**Small indoor robot base**

**Who and why**
- University labs and teaching workshops need a square, wheeled robot base. They screw a lidar, a camera or a small arm on top and send speed commands, instead of building a carriage first.
- Volume: 200 a year.

**Carrying**
- 5 kg payload, its centre of mass up to 50 mm above the mounting face.
- On level floors the payload's centre may lie anywhere in a 50 x 50 mm area. On ramps, one stated loading point is acceptable.

**Driving**
- 0.5 m/s, starting and stopping at 0.5 m/s².
- Ramps of 10° straight up or down and 7° on any heading, loaded and empty, where rubber has a friction of 0.66.
- Keeps drive and steering with any one wheel 10 mm higher than the others.
- Crosses a 10 mm sill unloaded.
- Turns on the spot inside a 550 mm circle.

**Size and mass**
- At most 320 x 320 mm, and 125 mm to the mounting face.
- At most 5.5 kg without payload.

**Power and interfaces**
- 24 V, 3 hours at an average draw of 30 W, charged from an external charger.
- CAN for commands and a 24 V outlet for the payload.
- M3 threads in the mounting face on a 50 mm grid, at least 4 x 4.

**Environment and service**
- Indoors, IP22.
- It will hit furniture at full speed.
- Battery and fuses can be reached from above with hand tools.

## Design

**Where the weight may stand**

The payload weighs as much as the robot and sits higher, so balance comes first. I reckon with a 5.1 kg robot whose centre of mass is near the middle, 65 mm up. With 5 kg at 160 mm, the joint centre is 112 mm up.

Uphill at 10°, while accelerating, the drive needs 10.1 x (9.81 x sin 10° + 0.5) = 22.3 N. At a wheel radius of 50 mm that is 0.56 N m each, or about 0.6 on the heavier one.

I put two driven wheels near the nose and castors at the tail. An axle in the middle would turn in a smaller circle, 174 mm in radius against 234, but it needs castors at both ends and springs to keep the drive on the floor. A small castor would also lead over every sill. A 38 mm wheel meets a 10 mm edge 62° from plumb and needs a push of 1.9 times its load. A 100 mm wheel meets it at 37° and needs 0.75. The brief's 550 mm circle leaves room for the nose axle.

**A tail that rocks**

Two castors fixed to the body would make four rigid feet, and an uneven floor would unload a driven wheel. One central castor cures that, but its 37 mm sweep takes the middle of the floor, and nothing catches a load that tips it sideways. I hang two castors on a beam that rocks on the centre line. One wheel raised by 10 mm turns the beam 3.0° at the castors (10 over 193) or 3.1° at the tyres (10 over 187). Rubber buffers stop it at 4°, and then the castor on the low side catches the body.

The beam is 6061, 12 x 20 mm, milled. Two flanged bronze bushes run on a turned stainless sleeve between two bent brackets. The worst steady pivot load comes in reverse, with the castors swung forward and the payload 30 mm aft: 50 x 70/137 + 49 x 104/137 = 63 N, or 32 N a castor. A sill struck at speed is far worse. I estimate 1,460 N up on one bracket and about 145 MPa in its 1.9 mm sheet. Local peaks at the pivot hole pass the 193 MPa yield, so this needs more than a test. Before release the sheet must be thicker or doubled there, or the lasting set worked out and shown to be harmless.

**Keeping the tyre's load off the gearmotor**

A brushed 24 V, 11 W motor with a 90:1 gearhead gives 12 mN m x 90 x 0.65 = 0.7 N m continuously, above the 0.6 needed. The bridge's current limit allows 1.8 N m. The output turns at 573°/s, which is 0.5 m/s. Each unit is 54 mm long, so two lie end to end between chassis walls 130 mm apart.

The tyre's middle is 28.4 mm outside the gearhead's face. Its 41 N standing load would put 1.2 N m on a small bronze bush. So a bell-shaped carrier, turned and milled from 6061, reaches into the wheel and holds a sealed 15 x 24 x 5 bearing within 0.5 mm of the tyre's middle. The bearing's static rating is 1,250 N. A hub of hexagon steel bar runs in it, clamps the shaft with two set screws and drives a bought 100 x 42 wheel through its 17 mm hexagon.

**Frame and skin**

At 200 a year I want no press tools. Chassis, brackets, tray, rear panel and upper frame are laser-cut and bent from 5052. The chassis is a hat section in 1.9 mm sheet: motors at the nose, battery in the middle, beam at the tail. A bottom plate doubles its floor between the castor windows. The frame pieces come to about 0.8 kg. In steel of the same thickness they would add 1.5 kg and break the mass limit.

Under the nose hangs a skid, bent from 3 mm stainless and held to the chassis floor by four screws. Its 0.31 kg presses the driven wheels down on ramps. Its toe, 15 mm up, meets the floor before the robot can tip over its tyres, yet clears a 10 mm sill by 5 mm and the foot of a 10° ramp by about 6.

The skin takes the knocks, so it is 3 mm stainless in two halves, rolled at the corners and unpainted, with no coating to chip. Rolling is not exact. The end screws locate each half, and the side screws enter clip-on nuts that float 0.7 mm fore and aft. A rim printed in resin, in two halves so that each lies flat on the printer, fills the gap between skin and deck.

The deck is 3 mm 6061 with 25 M3 threads, on four posts. A payload screw may go 8 mm deep. Below that a sealed lid stops it before it reaches the battery or the board, and sheds the drips that pass the holes above it. A lip bent up from the upper frame turns water aside from the rear panel's fittings, which have seals of their own.

**Power and wires**

The pack is 24 V, 5 Ah, so 120 Wh. It lies 2.5 mm behind the motors, which brings its weight close to the driven wheels. Fuses, CAN and both motor bridges share one board on a tray above the motors. Ten wires run from the panel along the two walls to four upright plugs. The battery has a fifth, and no two are alike. Six go to each motor. None crosses a moving joint.

**Building it and getting back in**

The front bracket goes into the chassis first, then the beam, then the rear bracket, which its bolt draws onto the sleeve before its foot is fixed. Bottom plate, skid, castors, motors, carriers, tray, battery and panel follow. The upper frame goes on with its rim, then wheels, lid, skin and deck. Four deck screws and four lid screws, all for a 2 mm key, open the way to battery and fuses. With the front skin off, a wheel slides off its hexagon and drops out. Changing the board means lifting the upper frame, which I accept.

**Against the brief**

- **Size:** met, 282 x 282 x 110 mm over the screw heads.
- **Turning circle:** met, 468 mm.
- **Mass:** met on paper. I state 5.1 kg, which is what the pieces add up to, and one must be weighed.
- **Speed:** met on paper at 24 V and rated torque, 10 rad/s x 50 mm = 0.5 m/s. That leaves nothing over, so the speed on a pack that has run down has to be worked out, and a lower gear ratio chosen if it falls short.
- **Starting and stopping:** met on the level. 0.5 m/s² takes 10.1 x 0.5 x 0.05 / 2 = 0.13 N m a wheel, of 0.7, and 2.5 N of grip, where the lighter tyre has 8 x 0.66 = 5.3 N.
- **Level payload area:** met, 60 x 60 mm about the deck's middle. At its worst corner, in reverse, the lighter tyre keeps about 8 N.
- **One wheel 10 mm high:** to be tested. The beam turns 3.1° of the 4° available, but with the load at that same corner the lighter tyre is left with about 5 N. That grips with 3.3 N, where it needs 2.5 N to stop.
- **Ramps:** not shown yet, and to be tested. The loading point is 25 mm ahead of the middle, within 5 mm. Stopping in reverse on 10°, nose uphill, the tyres carry 0.373 of the weight and must hold 0.225 of it, a friction of 0.60. I estimate 0.63 at the edge of the zone and 0.60 empty, under the brief's 0.66. Without the skid's weight they would be 0.68 and 0.69. On 7° the worst heading is about 45° off the slope. There the lighter tyre carries 0.157 of the weight and must hold 0.096 of it along its path. The castors swivel freely, so the two tyres also hold the whole sideways pull, 0.086 of the weight. Shared by load, 0.031 of that falls on the lighter one, which makes 0.101 in all, a friction of 0.64. Shared equally it would be 0.67, and the lighter tyre would creep until the heavier one took more, so the test must cover this heading. Margins this thin rest on my estimate of the centre of mass, which must first be measured. If they vanish, the skid must be heavier.
- **10 mm sill:** to be tested. From rest the tyres need a friction of 0.75, and the castors behind them need a push of about 48 N where the tyres then grip with about 16 N, so the robot must take the sill at a run. Whether 0.5 m/s carries it over is still to be calculated, and if it doesn't, larger castors are needed. A strike that lifts the tail by 5° sets the skid down on a broad sill, and the test must cover that too.
- **Running time:** met on paper, 120 Wh / 30 W = 4 hours.
- **Interfaces:** met, with a 5 x 5 grid, CAN and a 24 V outlet on one socket, and a charging jack.
- **IP22 and furniture knocks:** to be tested. A loaded knock is 1.3 J.
- **Service access:** met.
- **Volume:** met without press tools or moulds.

Three limits go into the user's instructions. With the load 30 mm ahead of the middle, the castors lift at 9.81 x 57/112 = 5.0 m/s² on the level. Running dead into a sill at full speed down a 10° ramp, the robot brings 1.3 J, and about as much would tip it over its tyres. The skid catches it first. To go over that as well, its centre would have to rise 21 mm, which takes 10.1 x 9.81 x 0.021 = 2.1 J. How skid and screws bear the blow must be tested, so the instructions forbid sills on ramps. There is no brake, so the robot must not be parked on a ramp. Holding it back there when power is lost is a need still missed. The board needs a relay that then shorts both motors, even while they roll and feed the board themselves. What feeds the relay's coil, so that the motors can't keep it pulled in, has to be worked out, and how slowly the robot then creeps must be measured before release. The model doesn't have this relay. The panel's sockets have no caps and must be dry before a plug goes in.

design.py (build123d, millimetres) builds the pieces and their assembly, and ends with product, the parts list, where each made piece names the folder of its shop programs. Its other words: bodies: what moves as one, the first standing still; joins: how the copies of a body hold; joints: a tree, each at 0 in the pose drawn; holds_by: the pair that keeps a setting, or hand, or load; lifted: off the floor for this move; stops: copies that meet at the end of a range; couples: gears, screws, belts and cables; rolls: how it runs on the floor; cables: drawn only; order: each copy with the way it comes from, and how far; show: about six seconds of the product at work; along: threaded on before the wire is fixed; in_place: wound, tied or threaded where it sits; carries: the load of its use; yearly: how many are made in a year; spec: the ratings, loads, sizes and flows of such a product; drives: what moves each axis; tools: tool points with their payload; unit: two parts of one bought reducer or screw; tolerances: datums, sizes and fits that matter, by piece. Part 1 of 3:

FILE: design.py
"""A differential-drive indoor robot base. The nose points to -x; -y is the robot's left."""

import math
from collections import namedtuple
from functools import cache

from build123d import *


LEFT, RIGHT = -1, 1
SIDES = (LEFT, RIGHT)
FRONT, REAR = -1, 1
BASE = (Align.CENTER, Align.CENTER, Align.MIN)
TOP = (Align.CENTER, Align.CENTER, Align.MAX)

# Stock sheet; every brake bend has an inside radius of one thickness
THIN, THICK, HEAVY = 1.52, 1.9, 3.04
M3, M3_CLEAR, M3_LOOSE, M4, M5, M8 = 3, 3.4, 3.6, 4, 5, 8
CLINCH_HOLE, STUD_L = 4.2, 10  # self-clinching M3 nuts and standoffs; the flush-head studs go in holes of 3
SINK_D = 6.72  # ISO 10642 M3
FIT_PLAY = 0.3  # a side, where one sheet piece goes into another: 0.14 for powder, the rest for the bends

# Body
BODY, HEIGHT = 281, 110
HALF = BODY / 2
CORNER = 80  # centres of the plan corners
SHELL_IN = HALF - HEAVY
TAPER = 12 / BODY  # the shell's edges close in toward the nose
NOSE_LOW, TAIL_LOW = 44, 27.5

# Shell details
SEAM_X, SEAM_Z, SEAM_ANGLE, SEAM_GAP = -10.5, 72, 45, 0.5
SEAM_SLOT_L, SEAM_SLOT_W, SEAM_SLOT_R = 48, 6.5, 2.5
SEAM_INSERT_T, SEAM_INSERT_PLAY = 2, 0.6  # it reaches past the bevels, so that the slot locates it
# A bevel inside each seam edge lifts a wing that strays inward over the side tab's corner and over its nut's fold. It is 1.1 deep at the slot's edge
BEVEL_DEPTH, BEVEL_ANGLE, BEVEL_ALONG = 1.6, 10, (-30, 36)  # from above the frame's plate to below its tab, short of the shell's edges
BEVEL_W = BEVEL_DEPTH / math.tan(math.radians(BEVEL_ANGLE))
NOSE_SLOT_L, NOSE_SLOT_W, NOSE_SLOT_Z = 48, 8, 75
NOSE_NOTCH_LOW, NOSE_NOTCH_HIGH, NOSE_NOTCH_Z, NOTCH_R = 80, 52, 51.5, 4
RECESS_W, RECESS_Z = 142, 89  # its cheeks fall at 45 deg
END_SCREW_Y, END_SCREW_Z = 50, 69
SIDE_SCREW_X, SIDE_SCREW_Z = {FRONT: -25, REAR: 12.5}, 67.5
RAISED_D, RAISED_CONE_D, RAISED_DOME, RAISED_L = 5.5, 6.3, 0.7, 8  # ISO 14584 M3: the cones centre each half, and the domes make 282 overall
RAISED_SUNK = (SINK_D - RAISED_CONE_D) / 2

# Deck
DECK, DECK_PITCH, DECK_ROWS = 246, 50, 5
DECK_Z = HEIGHT - HEAVY
POST_X, POST_Y = (-110, 90), 57.5
POST_H, POST_AF = 15, 5.5
POSTS = [(x, s * POST_Y) for x in POST_X for s in SIDES]

# Payload: the body stands on both tyres and the swing arm's pivot. With the load's centre behind these zones the tyres slip; ahead of them a hard stop tips it onto its nose
PAYLOAD_KG, PAYLOAD_N, LOAD_H, ACCELERATION = 5, 49, 50, 0.5  # up to 50 above the deck; m/s2
LEVEL_X, LEVEL_Y = (-30, 30), 30  # on level floors
SLOPE_X, SLOPE_R = -DECK_PITCH / 2, 5  # on slopes: halfway between the deck's middle and the hole ahead of it
CLIMB_ANGLE, TURN_ANGLE, GRIP = 10, 7, 0.66

# Upper frame
FRAME_TOP = DECK_Z - POST_H
FRAME_Z = FRAME_TOP - THIN
SHELL_PLAY, TAB_RAMP_L = 1.5, 15  # the rolled shell strays by up to 0.9, so it touches only the tabs, onto which its bevels and the plate's ramps lead it
FRAME_HALF = SHELL_IN - SHELL_PLAY
# The end screws locate each shell half; the side screws go into clip-on nuts that float in slots. Each nut's lip snaps into its slot,
# and lip and fold keep it within 0.7 of its place, while its flared mouth picks up a screw that is 1.4 off
CLIP_T, CLIP_W, CLIP_EDGE, CLIP_TOE, CLIP_GRIP = 0.4, 9, 10, 5, 0.04
CLIP_BARREL_D, CLIP_BARREL_L, CLIP_MOUTH_D, CLIP_LIP_H = 4.8, 2.8, 4.8, 0.6
CLIP_FLOAT, CLIP_FLOAT_Z = 0.7, 0.4
CLIP_LIP_D, CLIP_FLARE = CLIP_MOUTH_D + 2 * CLIP_T, (CLIP_MOUTH_D - M3) / 2
CLIP_SLOT_L, CLIP_SLOT_W = CLIP_LIP_D + 2 * CLIP_FLOAT, CLIP_LIP_D + 2 * CLIP_FLOAT_Z
TAB_OUT = SHELL_IN - CLIP_T
SIDE_TAB_X, SIDE_TAB_Z = [SIDE_SCREW_X[e] + e * CLIP_EDGE for e in (FRONT, REAR)], 50
NOSE_TAB_W, NOSE_TAB_Z = 120, 48.5
RELIEF_W, RELIEF_L = 2, 6
HATCH_X, HATCH_W, HATCH_R = (-92, 66), 103, 15  # over the battery, the fuses and the upright plugs
TYRE_WINDOW_L, TYRE_WINDOW_Y = 65, (69.5, 120)  # the gap outside the tyre lets the wheel slide off its hexagon
PANEL_GAP_X, DAM_X, DAM_W = 120, 107, 126  # the dam is a lip that turns water on the frame aside from the panel's fittings

# Sponge strips on the deck, squeezed by a third: one on its rear edge against the panel, one under it on the dam
SPONGE_T, SPONGE_SQUEEZE, DAM_SEAL_W = 3, 1, 6
DAM_Z = DECK_Z - SPONGE_T + SPONGE_SQUEEZE

# Hatch lid: it sheds what drips through the deck, and stops a payload screw 8 below the deck's face
SEAL_W, SEAL_H, SEAL_WALL, SEAL_LAND = 9, 10, 1.2, 0.5  # the lid squeezes the seal by 15%
LID_POST_L, LID_LAP, LID_R, LID_SCREW_INSET = 10, 12, 6, 6
LID_Z = FRAME_Z + LID_POST_L
HATCH_MID, HATCH_L = sum(HATCH_X) / 2, HATCH_X[1] - HATCH_X[0]
LID_L, LID_W = HATCH_L + 2 * LID_LAP, HATCH_W + 2 * LID_LAP
LID_SCREWS = [(HATCH_MID + e * (LID_L / 2 - LID_SCREW_INSET), s * (LID_W / 2 - LID_SCREW_INSET)) for e in (FRONT, REAR) for s in SIDES]

# Rim, in two halves that meet at the nose, since only a half lies flat on the printer's bed
RIM_PLAY, LEDGE_PLAY = 0.5, 0.3  # beside deck and panel, and under the deck, which stands on its posts
RIM_SHELL_PLAY = 1  # room for the rolled corners
RIM_IN, RIM_OUT = DECK / 2 + RIM_PLAY, SHELL_IN - RIM_SHELL_PLAY
RIM_WALL, RIM_LAND, RIM_SEAM = 2, 1.5, 0.2
POCKET_DEPTH, POCKET_R, POCKET_COUNT = 5.5, 0.8, 38
RIB_W, RIB_PITCH, RIB_START, RIB_SLANT = 1.5, 9.7, 29, 30
RIM_LINE, RIM_SIDE_X, RIM_END_Y = 126.5, 50, 79
RIM_NOSE_Y, PEG_Y, PEG_D, PEG_H = 30, 55, 3, 1.4
HALF_SCREWS = [(-RIM_LINE, RIM_NOSE_Y, 0), (-RIM_SIDE_X, RIM_LINE, -90), (RIM_SIDE_X, RIM_LINE, -90), (RIM_LINE, RIM_END_Y, 180)]  # and the way each nut's slot opens
HALF_PEGS = [(-RIM_LINE, PEG_Y), (CORNER, RIM_LINE)]
RIM_SCREWS, RIM_PEGS = [[(p[0], s * p[1]) for s in SIDES for p in half] for half in (HALF_SCREWS, HALF_PEGS)]
BOSS_D, NUT_SLOT_W, NUT_SLOT_H, NUT_SEAT, RIM_HOLE_L = 10, 5.7, 2.7, 2, 5.5  # ISO 4032 M3
TYRE_RELIEF_X, TYRE_RELIEF_H, NUT_RELIEF_D = (-108, -86), 3, 9.6  # in the inner wall, for the tyre on its way out and for a nut driver

# Chassis
FLOOR_Z = 28.2
FLOOR_TOP = FLOOR_Z + THICK
WALL_OUT = 67
WALL_IN = WALL_OUT - THICK
FLANGE_OUT = 81.5
CHASSIS_X = (-137, 123)
RAMP_X, RAMP_ANGLE, RAMP_L, END_W = -90, 22, 50, 126
TAIL_WALL_Z = 56  # a driver passes over it to the pivot
FLOOR_BEND_X = (-86, 116.5)
FLANGE_NOTCH_L, FLANGE_NOTCH_Z = 80, 84
FLANGE_SCREW_X, FLANGE_SCREW_Y = (-21.5, 43, 107.5), 75
FLANGE_STUD_X = -118.5  # two studs locate the upper frame and hold its nose down
STRAP_X, STRAP_Y, STRAP_SLOT_L, STRAP_SLOT_W = (-29.5, 29.5), 35.5, 35, 4
WINDOW_L, WINDOW_Y, WINDOW_Z, WINDOW_R = 41, 56, 80, 4
PLATE_L, PLATE_W, PLATE_SCREW_DX, PLATE_SCREW_Y = 60, 125, 24.5, 56

# Nose skid: its weight helps the tyres grip on slopes, and its toe catches the robot before it tips. The toe's bend ends 15 above the floor
SKID_X, SKID_W, SKID_TOE_Z, SKID_LIP_Z = (-135, -50), 120, 13.2, 42
SKID_SCREWS = [(x, s * 45) for x in (-84, -55) for s in SIDES]

# Drive wheels: 1/8 scale wheels with the 17 mm hexagon and 12 mm centre hole
AXLE_X, TRACK = -74, 187
TYRE_D, TYRE_W, TYRE_SHOULDER = 100, 42, 5
AXLE_Z = TYRE_D / 2
TREAD_W, TREAD_REPEATS, GROOVE_W, GROOVE_DEPTH, GROOVE_HOOK = 32, 6, 2.2, 1.5, 3.5
WHEEL_D, WHEEL_W, WHEEL_BED_D, WHEEL_BORE = 81, 39, 78, 75
SPOKES, SPOKE_W, BRANCH_W, BRANCH_ANGLE, SPOKE_POSE = 6, 6, 2.2, 23, 21
CUP_D, CUP_BORE, SPOKE_ROOT_D = 31, 27, 38
WHEEL_SEAT, WHEEL_WEB, WHEEL_SOCKET_L, WHEEL_SOCKET_D = 8, 3, 5, 24  # from the tyre's middle
WHEEL_HOLE, WASHER_D, WASHER_T = 12.1, 20, 1.5

# Gearmotors: 37 mm spur gearhead, 90:1, six M3 on a 31 circle, of which four are used
GEAR_D, GEAR_L, GEAR_OFFSET, GEAR_PCD, GEAR_RATIO = 37, 24, 7, 31, 90
GEAR_BOSS_D, GEAR_BOSS_L, GEAR_BOSS_HOLE, GEAR_THREAD_L = 12, 6, 12.3, 5
SHAFT_D, SHAFT_L, SHAFT_FLAT, SHAFT_FLAT_L = 6, 21.5, 2.5, 12
FINAL_D, FINAL_W, FINAL_Z = 18, 4, -6.2
MOTOR_D, MOTOR_L, ROTOR_D, ROTOR_SHAFT_D = 33, 22, 24, 2
MOTOR_TAIL = -GEAR_L - MOTOR_L
ENCODER_Z, MAGNET_D, MAGNET_L = MOTOR_TAIL - 3.1, 14, 3
GEAR_THREADS = [(GEAR_OFFSET + GEAR_PCD / 2 * math.sin(k * math.pi / 3), GEAR_PCD / 2 * math.cos(k * math.pi / 3)) for k in range(6)]
GEAR_HOLES = GEAR_THREADS[:4]  # those that clear the wheel carrier's bell

# Wheel bearing: a sealed 6802 (static rating 1250 N) under the tyre's middle takes the wheel's load off the gearhead. Both rings are pressed, so its clearance is C3
BEARING_BORE, BEARING_D, BEARING_W, INNER_RING_D, OUTER_RING_BORE = 15, 24, 5, 17.9, 21
BEARING_Y = TRACK / 2 - 3  # its inboard face
JOURNAL_BAND = 0.012  # k6, opened down to the bearing's bore so that the lathe holds it
JOURNAL_D, BEARING_SEAT_D = BEARING_BORE + JOURNAL_BAND / 2, BEARING_D - 0.02  # the seat is N7

# Wheel carrier: a bell inside the wheel, centred on the gearhead's boss. Its neck shows from below
CARRIER_FLANGE_D, CARRIER_FLANGE_T, NECK_D, NECK_L = 40, 2.5, 15, 2.5
BELL_D, BELL_BORE, BELL_FLOOR, CARRIER_CHAMFER = 27, 22, 2, 0.3
BELL_Z = CARRIER_FLANGE_T + NECK_L
CARRIER_L = BEARING_Y + BEARING_W - WALL_OUT

# Wheel hub
HUB_AF, HUB_LAND, HUB_SHANK_D, HUB_BORE_L, HUB_CHAMFER = 17, 8.4, 14.8, 13, 0.5
HUB_Y = WALL_IN + SHAFT_L - SHAFT_FLAT_L  # the bearing places it, and the shaft ends short of its bore's floor
HUB_L, HUB_SHOULDER = TRACK / 2 + WHEEL_SEAT - HUB_Y, BEARING_Y + BEARING_W - HUB_Y
JOURNAL_Z = HUB_SHOULDER - BEARING_W - 1
HUB_THREAD_L, M4_CORE = 11, 3.3
SET_SCREWS, SET_SCREW_L = ((90, 9.5), (210, 4.5)), 5  # angle and place; the first bears on the flat
KEY_HOLE_D, KEY_TURN = 9, -120  # with the hub so turned, a key reaches the set screws through two holes in the carrier's bell
KEY_HOLES = [(a + KEY_TURN, HUB_Y + z - WALL_OUT) for a, z in SET_SCREWS]

# Castors
SWIVEL_X, SWIVEL_Y, TRAIL = 81, 96.5, 18
CASTOR_D, CASTOR_W, CASTOR_CORE_D, CASTOR_HEAD_D = 38, 16, 29, 30
CASTOR_H, CROWN_Z, CROWN_T, STEM_L = 53, 42, 4, 15
FORK_IN, FORK_T, CASTOR_AXLE_D = 9, 1.5, 6

# Swing arm and its pivot
ARM_W = 12
ARM_H, ARM_END_D, ARM_HUB_W, ARM_HUB_L, ARM_BLEND = 20, 20, 18, 26, 6
PIVOT_Z = CASTOR_H + ARM_H / 2
ARM_SLOT_Y, ARM_SLOT_L, ARM_SLOT_W = 42, 42, 10
BUSH_BORE, BUSH_D, BUSH_L, BUSH_FLANGE_D, BUSH_FLANGE_L = 8, 12, 6, 16, 2  # ISO 2795
BUSH_GRIP, END_FLOAT = 0.04, 0.5  # s7 in the reamed H7 bore, and the arm's play along its pivot
SLEEVE_D, SLEEVE_BORE, SLEEVE_THREAD_L, SLEEVE_CHAMFER = 7.96, 4.2, 10, 0.3  # tapped M5 at both ends
SLEEVE_L = ARM_HUB_W + 2 * BUSH_FLANGE_L + END_FLOAT
BUFFER_Y, BUFFER_D, BUFFER_H, BUFFER_STUD_L, BUFFER_THREAD_L, BUFFER_HOLE_L = 76, 10, 10, 8, 10, 13
SWING = 4
PLATE_SCREWS = [(SWIVEL_X + e * PLATE_SCREW_DX, s * PLATE_SCREW_Y) for e in (FRONT, REAR) for s in SIDES]

# Pivot brackets, measured from the swing arm: bulkheads from wall to wall, which also close the castors' windows off from the inside
BRACKET_Z, BRACKET_LIP, BRACKET_TOE, PIVOT_HOLE = 78, 11, 32, 5.3
BRACKET_OUT = WALL_IN - FIT_PLAY
BRACKET_W = 2 * (BRACKET_OUT - 2 * THICK - RELIEF_W)
EAR_DX, EAR_Z, EAR_SCREW_DX, EAR_SCREW_Z = 38, (49.5, 72), 32, (55, 67)
FOOT_STUD_DX, FOOT_STUD_Y = 27, 20  # the bottom plate covers their heads
FOOT_STUDS = [(SWIVEL_X + e * FOOT_STUD_DX, s * FOOT_STUD_Y) for e in (FRONT, REAR) for s in SIDES]

# Battery
PACK_L, PACK_W, PACK_H, PACK_R, PAD_T = 96, 69, 52, 3, 3
PACK_Z = FLOOR_TOP + PAD_T
STRAP_W, STRAP_T = 25, 1
PACK_LEAD_X = -4
STOP_W, STOP_H, STOP_T, STOP_Z = 60, 16, 20, 47  # the pack lies between a foam block and the tray's padded edge
TRIM_L, TRIM_H, TRIM_T = 70, 6, 1

# The panel's wires run along both walls, two abreast, each bundle under two ties
LOOM_PITCH, LOOM_Z, LOOM_CROSS_Z, ARCH = 2, 76, 82, 6
TIE_X, TIE_W, TIE_T = (-10, 35), 2.5, 1
TIE_HOLE_Z = [LOOM_Z + e * (3 * LOOM_PITCH + TIE_T) / 2 for e in (-1, 1)]

# Tray and control board
TRAY_Z, TRAY_X, TRAY_EDGE_X, TRAY_ARM_Y = 69, (-121, -37), -50, 42
TRAY_OUT = WALL_IN - FIT_PLAY
TRAY_EAR_L, TRAY_EAR_Z, TRAY_SCREW_DX, TRAY_SCREW_Z = 42, 83, 14, 77.5  # the ears point up, so that their bends lead in between the walls
TRAY_TONGUE_DX, TRAY_TONGUE_W, SLOT_FLARE = 30, 6, 1.5  # four tongues land in slots of the walls
TRAY_SCREW_X, TRAY_TONGUE_X = [[AXLE_X + e * dx for e in (FRONT, REAR)] for dx in (TRAY_SCREW_DX, TRAY_TONGUE_DX)]
STANDOFF_L = 6
BOARD_X, BOARD_L, BOARD_W, BOARD_T, BOARD_R, BOARD_HOLE = -86, 68, 100, 1.6, 3, 3.2
BOARD_Z = TRAY_Z + STANDOFF_L
BOARD_TOP = BOARD_Z + BOARD_T
BOARD_HOLES = [(x, y) for x in (-29, 29) for y in (-45, 45)]

# JST connectors: no two upright ones are alike, so no plugs can be exchanged
Series = namedtuple("Series", "pitch ends wide high mated pin hole")
VH, XH, PH = Series(3.96, 3.9, 8.5, 9.4, 16.5, 1.14, 1.7), Series(2.5, 4.9, 5.75, 7, 9.8, 0.64, 1), Series(2, 3.9, 4.5, 6, 8, 0.5, 0.75)
PIN_L, PLUG_GRIP = 3, 0.04
PH_WAYS, PH_W, PH_DEPTH, PH_H, PH_PINS, PH_PROUD = 6, 13.9, 7.6, 4.8, 6.25, 2
SOCKET_ROW_X = 26
METER_SOCKET_Y, BUTTON_SOCKET_Y, PACK_SOCKET_Y, AUX_SOCKET_Y, CHARGE_SOCKET_Y = -34, -22, -10, 16, 32
MOTOR_SOCKET_Y = 24
UPRIGHT = {"Power": (VH, 2, PACK_SOCKET_Y), "Button": (VH, 3, BUTTON_SOCKET_Y), "Two-way": (XH, 2, CHARGE_SOCKET_Y),
           "Meter": (PH, 2, METER_SOCKET_Y), "Four-way": (XH, 4, AUX_SOCKET_Y)}

# Rear panel
PANEL_SLOPE, PANEL_KNEE_Z, PANEL_MID_Z, PANEL_TOP_Z = 62, 88, 99.5, 109
PANEL_W = RECESS_W - 1
PANEL_FOOT_Z, PANEL_EAR_TOP, PANEL_EAR_X = EAR_Z[0], 81, 106
PANEL_OUT, PANEL_SCREW_X = WALL_OUT + FIT_PLAY + THIN, SWIVEL_X + EAR_SCREW_DX  # its screws go on into the rear pivot bracket
SILL_X, SILL_Z = CHASSIS_X[1] + FIT_PLAY, 44  # closes the gap behind the tail wall
PILOT_X, PILOT_Y, PILOT_W, PILOT_TAPER = 100, 40, 12, 5  # two tongues of the sill enter the tail wall before the ears meet the chassis
METER_Y, METER_L, METER_W, METER_SCREW_DY = -38.5, 24, 10, 16.5
BUTTON_Y, AUX_Y, JACK_Y = -7.5, 18, 43
BUTTON_D, AUX_D, JACK_D, PANEL_PLAY = 16, 12, 12, 0.4  # M16 button, GX12 socket and M12 jack
BEZEL_D, SOCKET_FLANGE_D, AUX_PROUD, JACK_PROUD = 20, 16, 7.5, 4
O_CORD, O_SLACK, O_GROOVE_W, O_GROOVE_L = 1, 0.5, 1.5, 0.75  # an O-ring under each flange, squeezed by a quarter
METER_FLANGE_L, METER_FLANGE_W, METER_BOSS_D, METER_THREAD_L = 41, 15, 4.6, 5.5
GASKET_T, GASKET_GAP = 1.5, 1  # the voltmeter's bosses stop its gasket's squeeze at a third
BUTTON_L, AUX_L, JACK_L, METER_DEPTH = 27, 11, 17, 10  # to the ends of their terminals
RING_NUT_D, RING_NUT_L = 19, 3  # round, so that it clears the deck's edge at whatever angle it comes tight
PANEL_RUN = 1 / math.tan(math.radians(PANEL_SLOPE))
PANEL = Plane((SHELL_IN - (PANEL_MID_Z - PANEL_KNEE_Z) * PANEL_RUN, 0, PANEL_MID_Z), (0, 1, 0), (1, 0, PANEL_RUN))


# ---------------------------------------------------------------- outlines

def rounded(*corners):
    """A face through corners (x, y) or (x, y, radius)."""
    points, runs = [Vector(*c[:2]) for c in corners], []
    for k, corner in enumerate(corners):
        here = points[k]
        if len(corner) < 3 or not corner[2]:
            runs.append([here])
            continue
        back, on = (points[k - 1] - here).normalized(), (points[(k + 1) % len(points)] - here).normalized()
        half, r = math.acos(back.dot(on)) / 2, corner[2]
        reach, sag = r / math.tan(half), r / math.sin(half) - r
        runs.append([here + back * reach, here + (back + on).normalized() * sag, here + on * reach])
    edges = []
    for run, after in zip(runs, runs[1:] + runs[:1]):
        if len(run) == 3:
            edges.append(Edge.make_three_point_arc(*run))
        if (after[0] - run[-1]).length > 1e-6:
            edges.append(Edge.make_line(run[-1], after[0]))
    face = Face(Wire(edges))
    return face if face.normal_at().Z > 0 else -face


def bent(t, *points):
    """The section of sheet t thick that lies to the left of a run of points, bent to an inside radius of t."""
    points = [Vector(*p) for p in points]
    ways = [(b - a).normalized() for a, b in zip(points, points[1:])]
    near, far = [], []
    for k, here in enumerate(points):
        a, b = ways[max(k - 1, 0)], ways[min(k, len(ways) - 1)]
        across = Vector(-a.Y - b.Y, a.X + b.X) * (t / (1 + a.dot(b)))
        turn = a.cross(b).Z
        r_near, r_far = (0, 0) if abs(turn) < 1e-9 else (2 * t, t) if turn > 0 else (t, 2 * t)
        near.append((here.X, here.Y, r_near))
        far.append((here.X + across.X, here.Y + across.Y, r_far))
    return rounded(*near, *far[::-1])


def plan(half):
    """The body's rounded square, with its sides at half from the middle."""
    return rounded(*[(x * half, y * half, half - CORNER) for x, y in ((-1, -1), (1, -1), (1, 1), (-1, 1))])


def facing(point, way):
    return Plane(point, z_dir=way).location


def shell_top(x):
    return HEIGHT - (HALF - x) * TAPER


def shell_low(end, x):
    return NOSE_LOW - (x + HALF) * TAPER if end == FRONT else TAIL_LOW + (HALF - x) * TAPER


def on_seam(along, across):
    """(x, z) of a point along the seam, downward, and across it, toward the tail."""
    c, s = math.cos(math.radians(SEAM_ANGLE)), math.sin(math.radians(SEAM_ANGLE))
    return SEAM_X + along * c + across * s, SEAM_Z - along * s + across * c


def seam_edge(end, stock=0):
    """The corners of a shell half along the seam, from top to bottom, with any stock for grinding."""
    gap, wide, tip = end * (SEAM_GAP / 2 - stock), end * SEAM_SLOT_W / 2, SEAM_SLOT_L / 2 + stock
    ramp = (SEAM_SLOT_W - SEAM_GAP) / 2 + stock

    def meets(edge):
        miss = [on_seam(a, gap)[1] - edge(on_seam(a, gap)[0]) for a in (0, 1)]
        return on_seam(miss[0] / (miss[0] - miss[1]), gap)

    top_r, low_r = (3, 1.5 + stock / 2) if end == FRONT else (0.8 + stock / 2, 5)
    return [(*meets(shell_top), top_r), on_seam(-tip, gap), (*on_seam(ramp - tip, wide), SEAM_SLOT_R),
            (*on_seam(tip - ramp, wide), SEAM_SLOT_R), on_seam(tip, gap), (*meets(lambda x: shell_low(end, x)), low_r)]


def seam_bevels(end):
    """The section across the seam that bevels the inside of both wings, at the bevels' upper end."""
    (x, z), (x_in, z_in) = [on_seam(BEVEL_ALONG[0], end * (SEAM_GAP / 2 + depth)) for depth in (0, BEVEL_W)]
    edge = SHELL_IN + BEVEL_DEPTH
    return Face(Wire.make_polygon([(x, -edge, z), (x_in, -SHELL_IN, z_in), (x_in, SHELL_IN, z_in), (x, edge, z)]))


def nose_notch():
    """In (y, z), run out below the shell's edge."""
    low, high = NOSE_NOTCH_LOW / 2, NOSE_NOTCH_HIGH / 2
    out, under = 2 * low - high, 2 * NOSE_LOW - NOSE_NOTCH_Z
    return rounded((-out, under), (out, under), (high, NOSE_NOTCH_Z, NOTCH_R), (-high, NOSE_NOTCH_Z, NOTCH_R))


def recess():
    """In (y, z), run out above the deck."""
    out, low = RECESS_W / 2 + 2, RECESS_W / 2 - (HEIGHT - RECESS_Z)
    return rounded((-low, RECESS_Z, NOTCH_R), (low, RECESS_Z, NOTCH_R), (out, HEIGHT + 2), (-out, HEIGHT + 2))


def shell_screws(end):
    """Each screw's point on the outside of a shell half, and the way out."""
    return ([((end * HALF, s * END_SCREW_Y, END_SCREW_Z), (end, 0, 0)) for s in SIDES]
            + [((SIDE_SCREW_X[end], s * HALF, SIDE_SCREW_Z), (0, s, 0)) for s in SIDES])


# ---------------------------------------------------------------- skin

def shell_half(end):
    tip = end * (HALF + 1)
    with BuildPart() as shell:
        with BuildSketch():
            RectangleRounded(BODY, BODY, HALF - CORNER)
            RectangleRounded(2 * SHELL_IN, 2 * SHELL_IN, SHELL_IN - CORNER, mode=Mode.SUBTRACT)
        extrude(amount=HEIGHT + 1)
        with BuildSketch(Plane.XZ):
            add(rounded((tip, shell_top(tip)), *seam_edge(end), (tip, shell_low(end, tip))))
        extrude(amount=HALF + 1, both=True, mode=Mode.INTERSECT)
        extrude(seam_bevels(end), BEVEL_ALONG[1] - BEVEL_ALONG[0], dir=Vector(1, 0, 0).rotate(Axis.Y, SEAM_ANGLE), mode=Mode.SUBTRACT)
        with BuildSketch(Plane.YZ.offset(end * HALF)):
            if end == FRONT:
                add(nose_notch())
                with Locations((0, NOSE_SLOT_Z)):
                    SlotOverall(NOSE_SLOT_L, NOSE_SLOT_W)
            else:
                add(recess())
        extrude(amount=2 * HEAVY, both=True, mode=Mode.SUBTRACT)
        with Locations(*[facing(*screw) for screw in shell_screws(end)]):
            CounterSinkHole(M3_CLEAR / 2, SINK_D / 2, 2 * HEAVY, counter_sink_angle=90)
    return shell.part


def make_front_shell():
    return shell_half(FRONT)


def make_rear_shell():
    return shell_half(REAR)


def seam_insert_outline():
    wide, tip = SEAM_SLOT_W / 2 - SEAM_INSERT_PLAY, SEAM_SLOT_L / 2 - SEAM_INSERT_PLAY
    r = SEAM_SLOT_R - SEAM_INSERT_PLAY
    return rounded((-tip, 0, 1), (wide - tip, -wide, r), (tip - wide, -wide, r), (tip, 0, 1), (tip - wide, wide, r), (wide - tip, wide, r))


def make_seam_insert():
    with BuildPart() as insert:
        extrude(seam_insert_outline(), SEAM_INSERT_T)
    return insert.part


def make_deck():
    with BuildPart() as deck:
        with BuildSketch():
            RectangleRounded(DECK, DECK, DECK / 2 - CORNER)
        extrude(amount=HEAVY)
        with Locations((0, 0, HEAVY)):
            with GridLocations(DECK_PITCH, DECK_PITCH, DECK_ROWS, DECK_ROWS):
                Hole(M3 / 2)
            with Locations(*POSTS):
                CounterSinkHole(M3_CLEAR / 2, SINK_D / 2, counter_sink_angle=90)
    return deck.part


def rim_crown(drop=0.0):
    """All that lies under the rim's sloping top, lowered by drop."""
    outer = plan(RIM_OUT).outer_wire()
    edge = outer.transform_geometry(Matrix([[1, 0, 0, 0], [0, 1, 0, 0], [TAPER, 0, 1, shell_top(0) - drop], [0, 0, 0, 1]]))
    return Solid.make_loft([Pos(Z=FRAME_Z - 10) * outer, edge, Pos(Z=HEIGHT - drop) * plan(RIM_IN).outer_wire()], ruled=True)


def rib_place(run):
    """The point and the outward angle at run along the pockets' inner line, from the nose round the right side."""
    line = RIM_IN + RIM_LAND
    lap = 2 * CORNER + math.pi / 2 * (line - CORNER)
    quarter, rest = divmod(run + CORNER, lap)
    swept = max(rest - 2 * CORNER, 0) / (line - CORNER)
    point = Vector(-CORNER, min(rest, 2 * CORNER) - CORNER) + Vector(-math.cos(swept), math.sin(swept)) * (line - CORNER)
    return point.rotate(Axis.Z, -90 * quarter), 180 - 90 * quarter - math.degrees(swept)


def rim_pockets():
    """The right half's slanted pockets in plan, from the name panel to the rear recess."""
    band = (plan(RIM_OUT - RIM_LAND) - plan(RIM_IN + RIM_LAND)) - Face.make_rect(BODY, RECESS_W + 2 * RIM_LAND).moved(Pos(HALF, 0))
    ribs = [rib_place(RIB_START + k * RIB_PITCH) for k in range(POCKET_COUNT + 1)]
    pockets = []
    for before, after in zip(ribs, ribs[1:]):
        corners = []
        for (root, out), hand in ((before, -1), (after, 1)):
            way = Vector(1, 0).rotate(Axis.Z, out + RIB_SLANT)
            flank = root + way.rotate(Axis.Z, 90) * (hand * RIB_W / 2)
            corners += [tuple(flank + way * reach)[:2] for reach in (-4, 18)[::hand]]
        pocket = max((rounded(*corners) & band).faces(), key=lambda f: f.area)
        pockets.append(Face(pocket.outer_wire().offset_2d(-POCKET_R).offset_2d(POCKET_R)))
    return pockets


@cache
def make_right_rim():
    ledge, stud = RIM_IN - RIM_WALL, (FLANGE_STUD_X, FLANGE_SCREW_Y)
    with BuildPart() as pockets:
        extrude(rim_pockets(), HEIGHT + 1, dir=(0, 0, 1))
        add(rim_crown(POCKET_DEPTH), mode=Mode.SUBTRACT)
    with BuildPart() as hollow:
        with BuildSketch(Plane.XY.offset(FRAME_Z)):
            add(plan(RIM_OUT - RIM_WALL))
            add(plan(RIM_IN + 0.5), mode=Mode.SUBTRACT)
            with Locations(*RIM_SCREWS, *RIM_PEGS):
                Circle(BOSS_D / 2, mode=Mode.SUBTRACT)
            with Locations(stud):
                Circle(NUT_RELIEF_D / 2 + RIM_WALL, mode=Mode.SUBTRACT)
            Rectangle(BODY, RIM_SEAM + 2 * RIM_WALL, mode=Mode.SUBTRACT)
            with Locations((HALF, 0)):
                Rectangle(BODY, 2 * RIM_END_Y, mode=Mode.SUBTRACT)
        extrude(amount=HEIGHT - FRAME_Z)
        add(rim_crown(POCKET_DEPTH + RIM_WALL), mode=Mode.INTERSECT)
    with BuildPart() as rim:
        add(rim_crown())
        split(bisect_by=Plane.XY.offset(FRAME_TOP))
        split(bisect_by=Plane.ZX.offset(RIM_SEAM / 2))
        # the ledge that backs the deck's edge, and the opening under it
        extrude(Pos(Z=DECK_Z - LEDGE_PLAY) * plan(RIM_IN + 0.05), HEIGHT, mode=Mode.SUBTRACT)
        extrude(plan(ledge), HEIGHT, mode=Mode.SUBTRACT)
        add(hollow.part, mode=Mode.SUBTRACT)
        add(pockets.part, mode=Mode.SUBTRACT)
        # the cheeks of the rear recess, room for the panel, and blunt tips
        extrude(Plane.YZ * recess(), HALF, mode=Mode.SUBTRACT)
        with Locations(PANEL.offset(RIM_PLAY).location):
            Box(RECESS_W, 60, 40, align=TOP, mode=Mode.SUBTRACT)
        with Locations((HALF, 0, FRAME_Z)):
            Box(BODY, 2 * (abs(METER_Y) + METER_SCREW_DY + 3), HEIGHT, align=BASE, mode=Mode.SUBTRACT)
        # reliefs, nut slots and pegs
        with BuildSketch(Plane.XY.offset(FRAME_TOP)):
            with Locations((TYRE_RELIEF_X[0], 0)):
                Rectangle(TYRE_RELIEF_X[1] - TYRE_RELIEF_X[0], HALF, align=Align.MIN)
            add(plan(RIM_IN + 1), mode=Mode.INTERSECT)
        extrude(amount=TYRE_RELIEF_H, mode=Mode.SUBTRACT)
        with BuildSketch(Plane.XY.offset(FRAME_TOP + NUT_SEAT)):
            with Locations(*[Location((x, y), turn) for x, y, turn in HALF_SCREWS]):
                RegularPolygon(NUT_SLOT_W / 2, 6, major_radius=False)
                Rectangle(BOSS_D, NUT_SLOT_W, align=(Align.MIN, Align.CENTER))
        extrude(amount=NUT_SLOT_H, mode=Mode.SUBTRACT)
        with Locations((0, 0, FRAME_TOP)):
            with Locations(*[p[:2] for p in HALF_SCREWS]):
                Cylinder(M3_CLEAR / 2, RIM_HOLE_L, align=BASE, mode=Mode.SUBTRACT)
            with Locations(stud):
                Cylinder(NUT_RELIEF_D / 2, POST_H, align=BASE, mode=Mode.SUBTRACT)
            with Locations(*HALF_PEGS):
                Cone(PEG_D / 2 - 0.3, PEG_D / 2, PEG_H, align=TOP)
    return rim.part


def make_left_rim():
    with BuildPart() as rim:
        mirror(make_right_rim(), about=Plane.XZ)
    return rim.part


# ---------------------------------------------------------------- frame

FLANGE_SCREWS = [(x, s * FLANGE_SCREW_Y) for x in FLANGE_SCREW_X for s in SIDES]
FLANGE_STUDS = [(FLANGE_STUD_X, s * FLANGE_SCREW_Y) for s in SIDES]
WALL_FOOT_Z = FLOOR_Z + 2 * THICK
RAMP_RISE = math.tan(math.radians(RAMP_ANGLE))


def wall_nose():
    """The side wall's lower edge beside the ramp, in (x, z)."""
    return [(RAMP_X - (WALL_FOOT_Z - FLOOR_Z) / RAMP_RISE, WALL_FOOT_Z), (CHASSIS_X[0], FLOOR_Z + (RAMP_X - CHASSIS_X[0]) * RAMP_RISE)]


def wall_notch():
    """The side wall's upper edge beside the tyre, in (x, z), with the flared slots for the tray's tongues."""
    half, corners = TRAY_TONGUE_W / 2 + FIT_PLAY, [(AXLE_X - FLANGE_NOTCH_L / 2, FLANGE_NOTCH_Z, 2)]
    flank = [(half + SLOT_FLARE, FLANGE_NOTCH_Z), (half, FLANGE_NOTCH_Z - 2 * SLOT_FLARE), (half, TRAY_Z)]
    for x in TRAY_TONGUE_X:
        corners += [(x - dx, z) for dx, z in flank] + [(x + dx, z) for dx, z in flank[::-1]]
    return corners + [(AXLE_X + FLANGE_NOTCH_L / 2, FLANGE_NOTCH_Z, 2)]


def wall_holes():
    """(x, z, diameter) of the holes in each side wall."""
    return ([(AXLE_X, AXLE_Z, GEAR_BOSS_HOLE)] + [(AXLE_X + x, AXLE_Z + z, M3_CLEAR) for x, z in GEAR_HOLES]
            + [(x, TRAY_SCREW_Z, M3_LOOSE) for x in TRAY_SCREW_X] + [(SWIVEL_X + e * EAR_SCREW_DX, z, M3_LOOSE) for e in (FRONT, REAR) for z in EAR_SCREW_Z]
            + [(x, z, M3_CLEAR) for x in TIE_X for z in TIE_HOLE_Z])


def pilot_slots():
    """The tail wall's slots for the rear panel, about the middle of its sill."""
    with BuildSketch() as slots:
        with GridLocations(2 * PILOT_Y, 0, 2, 1):
            Rectangle(PILOT_W + 2 * FIT_PLAY, THIN + 2 * FIT_PLAY)
    return slots.sketch


def make_chassis():
    nose, tail = CHASSIS_X
    ramp_end = (RAMP_X - RAMP_L * math.cos(math.radians(RAMP_ANGLE)), FLOOR_Z + RAMP_L * math.sin(math.radians(RAMP_ANGLE)))
    under = FRAME_Z - THICK
    with BuildPart() as chassis:
        # hat section
        with BuildSketch(Plane.YZ.offset(nose)):
            add(bent(THICK, (-FLANGE_OUT, under), (-WALL_OUT, under), (-WALL_OUT, FLOOR_Z), (WALL_OUT, FLOOR_Z), (WALL_OUT, under), (FLANGE_OUT, under)))
        extrude(amount=tail - nose)
        with BuildSketch(Plane.XZ):
            add(rounded((FLOOR_BEND_X[0], 0), (FLOOR_BEND_X[0], WALL_FOOT_Z), *wall_nose(), (nose, 0)))
            with Locations((FLOOR_BEND_X[1], WALL_FOOT_Z)):
                Rectangle(20, 20, align=(Align.MIN, Align.MAX))
            add(rounded((AXLE_X - FLANGE_NOTCH_L / 2, HEIGHT), *wall_notch(), (AXLE_X + FLANGE_NOTCH_L / 2, HEIGHT)))
            for x, z, d in wall_holes():
                with Locations((x, z)):
                    Circle(d / 2)
        extrude(amount=HALF, both=True, mode=Mode.SUBTRACT)
        # ramp and tail wall
        with BuildSketch(Plane.XZ):
            add(bent(THICK, ramp_end, (RAMP_X, FLOOR_Z), (tail, FLOOR_Z), (tail, TAIL_WALL_Z)))
        extrude(amount=END_W / 2, both=True)
        extrude(Plane.YZ.offset(tail) * Pos(0, SILL_Z + THIN / 2) * pilot_slots(), 2 * THICK, both=True, mode=Mode.SUBTRACT)
        # windows for the swing arm and the castors, through wall and floor
        with BuildSketch(Plane.XZ):
            with Locations((SWIVEL_X, WINDOW_Z)):
                RectangleRounded(WINDOW_L, WINDOW_Z - WALL_FOOT_Z + WINDOW_R + 1, WINDOW_R, align=(Align.CENTER, Align.MAX))
            with Locations((SWIVEL_X, WALL_FOOT_Z)):
                Rectangle(WINDOW_L, 20, align=(Align.CENTER, Align.MAX), mode=Mode.SUBTRACT)
        extrude(amount=HALF, both=True, mode=Mode.SUBTRACT)
        with BuildSketch():
            with Locations(*[(SWIVEL_X, s * (WINDOW_Y + 15)) for s in SIDES]):
                RectangleRounded(WINDOW_L, 30, WINDOW_R)
            with Locations(*[(x, s * STRAP_Y) for x in STRAP_X for s in SIDES]):
                SlotOverall(STRAP_SLOT_L, STRAP_SLOT_W)
            with Locations(*PLATE_SCREWS):
                Circle(M3_LOOSE / 2)
            with Locations(*SKID_SCREWS):
                Circle(CLINCH_HOLE / 2)
            with Locations(*FOOT_STUDS):
                Circle(M3 / 2)
        extrude(amount=WALL_FOOT_Z + 1, mode=Mode.SUBTRACT)
        with Locations(*[(x, y, FRAME_Z) for x, y in FLANGE_SCREWS]):
            Hole(CLINCH_HOLE / 2, THICK)
        with Locations(*[(x, y, FRAME_Z) for x, y in FLANGE_STUDS]):
            Hole(M3 / 2, THICK)
    return chassis.part


def bottom_plate_outline():
    with BuildSketch() as outline:
        RectangleRounded(PLATE_L, PLATE_W, 2)
        with Locations(*[(0, s * (WINDOW_Y + 15)) for s in SIDES]):
            RectangleRounded(WINDOW_L, 30, WINDOW_R, mode=Mode.SUBTRACT)
        with GridLocations(2 * PLATE_SCREW_DX, 2 * PLATE_SCREW_Y, 2, 2):
            Circle(M3_CLEAR / 2, mode=Mode.SUBTRACT)
    return outline.sketch


def make_bottom_plate():
    with BuildPart() as plate:
        extrude(bottom_plate_outline(), THIN)
    return plate.part


def make_nose_skid():
    under = FLOOR_Z - HEAVY
    with BuildPart() as skid:
        # lip, toe and flange
        with BuildSketch(Plane.XZ):
            add(bent(HEAVY, (SKID_X[0], SKID_LIP_Z), (SKID_X[0], SKID_TOE_Z), (RAMP_X, under), (SKID_X[1], under)))
        extrude(amount=SKID_W / 2, both=True)
        with Locations(*[(x, y, FLOOR_Z) for x, y in SKID_SCREWS]):
            Hole(M3_CLEAR / 2, HEAVY)
    return skid.part


def frame_plan():
    """The flat part of the upper frame, as far as the bends of its three tabs and its dam."""
    side_bend, nose_bend, dam_bend = TAB_OUT - 2 * THIN, SHELL_IN - 2 * THIN, DAM_X - 2 * THIN
    side_mid, side_l = sum(SIDE_TAB_X) / 2, SIDE_TAB_X[1] - SIDE_TAB_X[0]
    with BuildSketch() as plate:
        add(plan(FRAME_HALF))
        sides = [(Location((side_mid, s * side_bend), 90 - 90 * s), side_l, side_bend) for s in SIDES]
        tabs = sides + [(Location((-nose_bend, 0), 90), NOSE_TAB_W, nose_bend)]
        for tab, length, bend in tabs:
            crest, foot = length / 2 + RELIEF_W, length / 2 + RELIEF_W + TAB_RAMP_L
            add(tab * rounded((-foot, FRAME_HALF - bend), (foot, FRAME_HALF - bend), (crest, TAB_OUT - bend), (-crest, TAB_OUT - bend)))
        for tab, length, _ in tabs + [(Location((dam_bend, 0), -90), DAM_W, dam_bend)]:
            with Locations(tab):
                Rectangle(length, RELIEF_L, align=(Align.CENTER, Align.MIN), mode=Mode.SUBTRACT)
                with Locations(*[(e * (length + RELIEF_W) / 2, RELIEF_L / 6) for e in (-1, 1)]):
                    SlotCenterToCenter(RELIEF_L, RELIEF_W, rotation=90, mode=Mode.SUBTRACT)
        with Locations((HATCH_MID, 0)):
            RectangleRounded(HATCH_L, HATCH_W, HATCH_R, mode=Mode.SUBTRACT)
        with Locations(*[(AXLE_X, s * sum(TYRE_WINDOW_Y) / 2) for s in SIDES]):
            RectangleRounded(TYRE_WINDOW_L, TYRE_WINDOW_Y[1] - TYRE_WINDOW_Y[0], 2, mode=Mode.SUBTRACT)
        with Locations((DAM_X, 0)):
            Rectangle(60, DAM_W + 2 * RELIEF_W, align=(Align.MIN, Align.CENTER), mode=Mode.SUBTRACT)
        with Locations((PANEL_GAP_X, 0)):
            RectangleRounded(60, RECESS_W, 3, align=(Align.MIN, Align.CENTER), mode=Mode.SUBTRACT)
        with Locations(*LID_SCREWS):
            Circle(CLINCH_HOLE / 2, mode=Mode.SUBTRACT)
        with Locations(*POSTS, *RIM_PEGS, *FLANGE_STUDS):
            Circle(M3_CLEAR / 2, mode=Mode.SUBTRACT)
        with Locations(*FLANGE_SCREWS, *RIM_SCREWS):
            Circle(M3_LOOSE / 2, mode=Mode.SUBTRACT)
    return plate.sketch

def make_upper_frame():
    root = SHELL_IN - 2 * THIN - 1
    with BuildPart() as frame:
        extrude(Pos(Z=FRAME_Z) * frame_plan(), THIN, dir=(0, 0, 1))
        with BuildSketch(Plane.YZ.offset(SIDE_TAB_X[0])):
            add(bent(THIN, (TAB_OUT, SIDE_TAB_Z), (TAB_OUT, FRAME_TOP), (root, FRAME_TOP)))
            mirror(about=Plane.YZ)
        extrude(amount=SIDE_TAB_X[1] - SIDE_TAB_X[0])
        with BuildSketch(Plane.XZ):
            add(bent(THIN, (-root, FRAME_TOP), (-SHELL_IN, FRAME_TOP), (-SHELL_IN, NOSE_TAB_Z)))
        extrude(amount=NOSE_TAB_W / 2, both=True)
        with BuildSketch(Plane.XZ):
            add(bent(THIN, (DAM_X - 2 * THIN - 1, FRAME_Z), (DAM_X, FRAME_Z), (DAM_X, DAM_Z)))
        extrude(amount=DAM_W / 2, both=True)
        with Locations(*[facing(*screw) for screw in shell_screws(FRONT)[:2]]):
            Hole(CLINCH_HOLE / 2, HEAVY + THIN)
        with BuildSketch(Plane.XZ):
            with Locations(*[(x, SIDE_SCREW_Z) for x in SIDE_SCREW_X.values()]):
                SlotOverall(CLIP_SLOT_L, CLIP_SLOT_W)
        extrude(amount=HALF, both=True, mode=Mode.SUBTRACT)
    return frame.part


def make_tail_seal():
    """At its free thickness, from the deck's rear edge."""
    with BuildPart() as seal:
        Box(SPONGE_T, RECESS_W, SPONGE_T, align=(Align.MIN, Align.CENTER, Align.MIN))
        fillet(seal.edges().filter_by(Axis.Y).group_by(Axis.X)[-1], 1)
    return seal.part


def make_dam_seal():
    with BuildPart() as seal:
        Box(DAM_SEAL_W, DAM_W + 2 * RELIEF_W, SPONGE_T, align=TOP)
    return seal.part


def make_hatch_lid():
    with BuildPart() as lid:
        with BuildSketch():
            with Locations((HATCH_MID, 0)):
                RectangleRounded(LID_L, LID_W, LID_R)
            with Locations(*LID_SCREWS):
                Circle(M3_CLEAR / 2, mode=Mode.SUBTRACT)
        extrude(amount=THIN)
    return lid.part


def make_hatch_seal():
    """A hollow D-profile at its free height, laid round the hatch."""
    out = SEAL_LAND + SEAL_W / 2
    with BuildSketch() as line:
        RectangleRounded(HATCH_L + 2 * out, HATCH_W + 2 * out, HATCH_R + out)
    with BuildPart() as seal:
        for wall, mode in ((0, Mode.ADD), (SEAL_WALL, Mode.SUBTRACT)):
            half, top = SEAL_W / 2 - wall, SEAL_H - wall
            with BuildSketch(Plane.YZ):
                with Locations((HATCH_W / 2 + out, 0)):
                    add(rounded((-half, wall), (half, wall), (half, top, half - 0.5), (-half, top, half - 0.5)))
            sweep(path=line.wire(), mode=mode)
    return seal.part


def panel_holes():
    """The openings of the panel's sloping face, about its middle."""
    with BuildSketch() as holes:
        for y, d in ((BUTTON_Y, BUTTON_D), (AUX_Y, AUX_D), (JACK_Y, JACK_D)):
            with Locations((y, 0)):
                Circle((d + PANEL_PLAY) / 2)
        with Locations((METER_Y, 0)):
            Rectangle(METER_L + 2 * PANEL_PLAY, METER_W + 2 * PANEL_PLAY)
            with GridLocations(2 * METER_SCREW_DY, 0, 2, 1):
                Circle(1.2)
    return holes.sketch


def sill_pilots():
    """The sill's two tapered tongues, in plan."""
    tip, wide = PILOT_W / 4, PILOT_W / 2
    half = [(SILL_X + 1, wide), (PILOT_X + PILOT_TAPER, wide), (PILOT_X, tip, 1)]
    return [rounded(*[(p[0], s * PILOT_Y + p[1], *p[2:]) for p in half], *[(p[0], s * PILOT_Y - p[1], *p[2:]) for p in half[::-1]]) for s in SIDES]


def make_rear_panel():
    neck = PANEL_OUT - 2 * THIN - RELIEF_W
    with BuildPart() as panel:
        with BuildSketch(Plane.XZ):
            add(bent(THIN, (SHELL_IN, PANEL_EAR_TOP + RELIEF_W), (SHELL_IN, PANEL_KNEE_Z), (SHELL_IN - (PANEL_TOP_Z - PANEL_KNEE_Z) * PANEL_RUN, PANEL_TOP_Z)))
        extrude(amount=PANEL_W / 2, both=True)
        # leg and ears
        with BuildSketch(Plane.XY.offset(PANEL_FOOT_Z)):
            add(bent(THIN, (PANEL_EAR_X, -PANEL_OUT), (SHELL_IN, -PANEL_OUT), (SHELL_IN, PANEL_OUT), (PANEL_EAR_X, PANEL_OUT)))
        extrude(amount=PANEL_EAR_TOP - PANEL_FOOT_Z)
        with Locations((SHELL_IN - THIN / 2, 0, PANEL_EAR_TOP)):
            Box(THIN, 2 * neck, RELIEF_W, align=BASE)
        # sill
        with BuildSketch(Plane.XZ):
            add(bent(THIN, (SILL_X, SILL_Z), (SHELL_IN, SILL_Z), (SHELL_IN, PANEL_FOOT_Z)))
        extrude(amount=neck, both=True)
        with BuildSketch(Plane.XY.offset(SILL_Z)):
            add(sill_pilots())
        extrude(amount=THIN)
        extrude(PANEL * panel_holes(), 2 * THIN, both=True, mode=Mode.SUBTRACT)
        with Locations(*[facing(*screw) for screw in shell_screws(REAR)[:2]]):
            Hole(CLINCH_HOLE / 2, HEAVY + THIN)
        with Locations(*[facing((PANEL_SCREW_X, s * PANEL_OUT, z), (0, s, 0)) for z in EAR_SCREW_Z for s in SIDES]):
            Hole(M3_LOOSE / 2, THIN)
    return panel.part


def tray_plan():
    """The flat part of the board tray with its tongues, as far as the bends of its two ears."""
    bend = TRAY_OUT - 2 * THIN
    waist = bend - RELIEF_W - 1
    tab = lambda x, wide, y, r=0: [(x - wide / 2, waist), (x - wide / 2, y, r), (x + wide / 2, y, r), (x + wide / 2, waist)]
    first, last = [tab(x, TRAY_TONGUE_W, WALL_OUT, 1) for x in TRAY_TONGUE_X]
    half = [(TRAY_X[0], waist, 3), *first, *tab(AXLE_X, TRAY_EAR_L, bend), *last, (TRAY_X[1], waist, 2), (TRAY_X[1], TRAY_ARM_Y, 3), (TRAY_EDGE_X, TRAY_ARM_Y, 3)]
    with BuildSketch() as plate:
        add(rounded(*half, *[(p[0], -p[1], *p[2:]) for p in half[::-1]]))
        with Locations(*[(BOARD_X + x, y) for x, y in BOARD_HOLES]):
            Circle(CLINCH_HOLE / 2, mode=Mode.SUBTRACT)
    return plate.sketch


def make_board_tray():
    root = TRAY_OUT - 2 * THIN - 1
    with BuildPart() as tray:
        extrude(Pos(Z=TRAY_Z) * tray_plan(), THIN, dir=(0, 0, 1))
        with BuildSketch(Plane.YZ.offset(AXLE_X)):
            add(bent(THIN, (root, TRAY_Z), (TRAY_OUT, TRAY_Z), (TRAY_OUT, TRAY_EAR_Z)))
            mirror(about=Plane.YZ)
        extrude(amount=TRAY_EAR_L / 2, both=True)
        with Locations(*[facing((x, s * TRAY_OUT, TRAY_SCREW_Z), (0, s, 0)) for x in TRAY_SCREW_X for s in SIDES]):
            Hole(CLINCH_HOLE / 2, THIN)
    return tray.part


# ---------------------------------------------------------------- swing arm

def bracket_toe():
    """The end of a pivot bracket's foot, about the swing arm: it widens to take the bottom plate's screws."""
    half = [(WINDOW_L / 2 - 2, BRACKET_W / 2), (WINDOW_L / 2, PLATE_W / 2, 1), (BRACKET_TOE, PLATE_W / 2, 2)]
    return half + [(p[0], -p[1], *p[2:]) for p in half[::-1]]


def make_pivot_bracket():
    web, foot = SLEEVE_L / 2, FLOOR_TOP + THICK
    with BuildPart() as bracket:
        # lip, web and foot
        with BuildSketch(Plane.XZ):
            add(bent(THICK, (web + BRACKET_LIP, BRACKET_Z), (web, BRACKET_Z), (web, FLOOR_TOP), (WINDOW_L / 2, FLOOR_TOP)))
        extrude(amount=BRACKET_W / 2, both=True)
        with BuildSketch(Plane.XY.offset(FLOOR_TOP)):
            add(rounded(*bracket_toe()))
        extrude(amount=THICK)
        # ears
        with BuildSketch(Plane.XY.offset(EAR_Z[0])):
            add(bent(THICK, (EAR_DX, BRACKET_OUT), (web, BRACKET_OUT), (web, -BRACKET_OUT), (EAR_DX, -BRACKET_OUT)))
        extrude(amount=EAR_Z[1] - EAR_Z[0])
        with Locations(facing((web, 0, PIVOT_Z), (-1, 0, 0))):
            Hole(PIVOT_HOLE / 2, THICK)
        with Locations(*[(PLATE_SCREW_DX, s * PLATE_SCREW_Y, foot) for s in SIDES], *[facing((EAR_SCREW_DX, s * BRACKET_OUT, z), (0, s, 0)) for s in SIDES for z in EAR_SCREW_Z]):
            Hole(CLINCH_HOLE / 2, THICK)
        with Locations(*[(FOOT_STUD_DX, s * FOOT_STUD_Y, foot) for s in SIDES]):
            Hole(M3_LOOSE / 2, THICK)
    return bracket.part


def arm_plan():
    with BuildSketch() as outline:
        Rectangle(ARM_W, 2 * SWIVEL_Y)
        with Locations((0, -SWIVEL_Y), (0, SWIVEL_Y)):
            Circle(ARM_END_D / 2)
        flare = (ARM_HUB_W - ARM_W) / 2
        half = [(ARM_W / 2, -ARM_HUB_L / 2 - flare), (ARM_HUB_W / 2, -ARM_HUB_L / 2, 2), (ARM_HUB_W / 2, ARM_HUB_L / 2, 2), (ARM_W / 2, ARM_HUB_L / 2 + flare)]
        add(rounded(*half, *[(-p[0], *p[1:]) for p in half[::-1]]))
        fillet([v for v in outline.vertices() if abs(abs(v.X) - ARM_W / 2) < 1e-6], ARM_BLEND)
    return outline.sketch


def make_swing_arm():
    with BuildPart() as arm:
        extrude(arm_plan(), ARM_H / 2, both=True)
        with BuildSketch(Plane.YZ):
            Circle(BUSH_D / 2)
            with Locations((-ARM_SLOT_Y, 0), (ARM_SLOT_Y, 0)):
                SlotOverall(ARM_SLOT_L, ARM_SLOT_W)
        extrude(amount=ARM_HUB_W, both=True, mode=Mode.SUBTRACT)
        with Locations(*[facing((e * ARM_HUB_W / 2, 0, 0), (e, 0, 0)) for e in (FRONT, REAR)]):
            Cone(BUSH_D / 2, BUSH_D / 2 + 0.4, 0.4, align=TOP, mode=Mode.SUBTRACT)
        with Locations(*[(0, s * SWIVEL_Y, ARM_H / 2) for s in SIDES]):
            Hole(M8 / 2)
        with Locations(*[(0, s * BUFFER_Y, ARM_H / 2) for s in SIDES]):
            Hole(M4 / 2, BUFFER_THREAD_L)
            Hole(M4_CORE / 2, BUFFER_HOLE_L)
    return arm.part


def make_pivot_sleeve():
    with BuildPart() as sleeve:
        Cylinder(SLEEVE_D / 2, SLEEVE_L, align=BASE)
        chamfer(sleeve.edges().filter_by(GeomType.CIRCLE), SLEEVE_CHAMFER)
        Hole(SLEEVE_BORE / 2)
        with Locations(facing((0, 0, 0), (0, 0, -1)), (0, 0, SLEEVE_L)):
            Hole(M5 / 2, SLEEVE_THREAD_L)
    return sleeve.part


def make_pivot_bush():
    with BuildPart() as bush:
        Cylinder((BUSH_D + BUSH_GRIP) / 2, BUSH_L, align=TOP)
        chamfer(bush.edges().sort_by(Axis.Z)[0], 0.4)
        Cylinder(BUSH_FLANGE_D / 2, BUSH_FLANGE_L, align=BASE)
        Hole(BUSH_BORE / 2)
    return bush.part


def make_buffer():
    with BuildPart() as buffer:
        Cylinder(BUFFER_D / 2, BUFFER_H, align=BASE)
        fillet(buffer.edges().sort_by(Axis.Z)[-1], 0.5)
        Cylinder(M4 / 2, BUFFER_STUD_L, align=TOP)
    return buffer.part


def make_tray_trim():
    with BuildPart() as trim:
        with BuildSketch(Plane.XZ):
            with Locations((0, TRIM_T)):
                RectangleRounded(THIN + 2 * TRIM_T, TRIM_H, 0.9, align=(Align.CENTER, Align.MAX))
            Rectangle(THIN, TRIM_H, align=(Align.CENTER, Align.MAX), mode=Mode.SUBTRACT)
        extrude(amount=TRIM_L / 2, both=True)
    return trim.part


# ---------------------------------------------------------------- castors, about the foot of the swivel

def make_castor_stem():
    race = CROWN_Z + CROWN_T + 0.05
    with BuildPart() as stem:
        with BuildSketch(Plane.XZ):
            add(rounded((0, CROWN_Z - 2), (10, CROWN_Z - 2, 1), (10, CROWN_Z - 0.05), (4, CROWN_Z - 0.05), (4, race), (CASTOR_HEAD_D / 2, race),
                        (CASTOR_HEAD_D / 2, CASTOR_H - 3, 3), (M8 / 2, CASTOR_H - 3), (M8 / 2, CASTOR_H + STEM_L), (0, CASTOR_H + STEM_L)))
        revolve(axis=Axis.Z)
        with BuildSketch(Plane.XY.offset(CASTOR_H)):
            RegularPolygon(6.5, 6, major_radius=False)
        extrude(amount=-3)
    return stem.part


def make_castor_fork():
    axle, top = CASTOR_D / 2, CROWN_Z + CROWN_T
    with BuildPart() as fork:
        with BuildSketch(Plane.XZ.offset(FORK_IN), Plane.XZ.offset(-FORK_IN - FORK_T)):
            add(rounded((-6, top), (TRAIL - 7, axle - 8.5, 7), (TRAIL + 8, axle - 8.5, 7), (TRAIL + 7, axle + 14, 8), (10, top)))
        extrude(amount=FORK_T)
        with Locations((0, 0, CROWN_Z)):
            Cylinder(CASTOR_HEAD_D / 2, CROWN_T, align=BASE)
            Cylinder(4.05, CROWN_T, align=BASE, mode=Mode.SUBTRACT)
        # the riveted axle
        with Locations(facing((TRAIL, 0, axle), (0, 1, 0))):
            Cylinder(CASTOR_AXLE_D / 2, 2 * FORK_IN)
        with Locations(*[facing((TRAIL, s * (FORK_IN + FORK_T), axle), (0, s, 0)) for s in SIDES]):
            Cone(5, 3, 1.8, align=BASE)
    return fork.part


def make_castor_core():
    hub, side, rim = FORK_IN - 0.1, CASTOR_W / 2, CASTOR_CORE_D / 2
    half = [(CASTOR_AXLE_D / 2 + 0.04, hub), (6, hub), (6, side - 1.5), (rim - 2, side - 1.5), (rim - 2, side), (rim, side)]
    with BuildPart() as core:
        revolve(Plane.XZ * rounded(*half, *[(r, -z) for r, z in half[::-1]]), Axis.Z)
    return core.part


def make_castor_tread():
    with BuildPart() as tread:
        Cylinder(CASTOR_D / 2, CASTOR_W)
        fillet(tread.edges().filter_by(GeomType.CIRCLE), 2.5)
        Hole(CASTOR_CORE_D / 2)
    return tread.part


# ---------------------------------------------------------------- drive, z outward along the axle

def ph_socket():
    """A side-entry JST PH socket on z = 0, its mouth at x = 0 facing -x. Its pins are left out"""
    with BuildPart() as socket:
        Box(PH_DEPTH, PH_W, PH_H, align=(Align.MIN, Align.CENTER, Align.MIN))
        with Locations((0, 0, PH_H / 2)):
            Box(10, PH_W - 1.2, PH_H - 1.2, mode=Mode.SUBTRACT)
        with Locations((0, 0, PH_H)):
            Box(10, 6, 1.4, mode=Mode.SUBTRACT)  # keyway
    return socket.part


def make_motor_socket():
    return ph_socket()


def make_motor_plug():
    with BuildPart() as plug:
        with Locations((0, 0, PH_H / 2)):
            Box(5, PH_W - 1.2 + PLUG_GRIP, PH_H - 1.2, align=(Align.MIN, Align.CENTER, Align.CENTER))
            Box(PH_PROUD, PH_W, PH_H - 0.6, align=(Align.MAX, Align.CENTER, Align.CENTER))
        with Locations((2.5, 0, PH_H - 0.6)):
            Box(5, 5.6, 0.5, align=BASE)  # key
    return plug.part
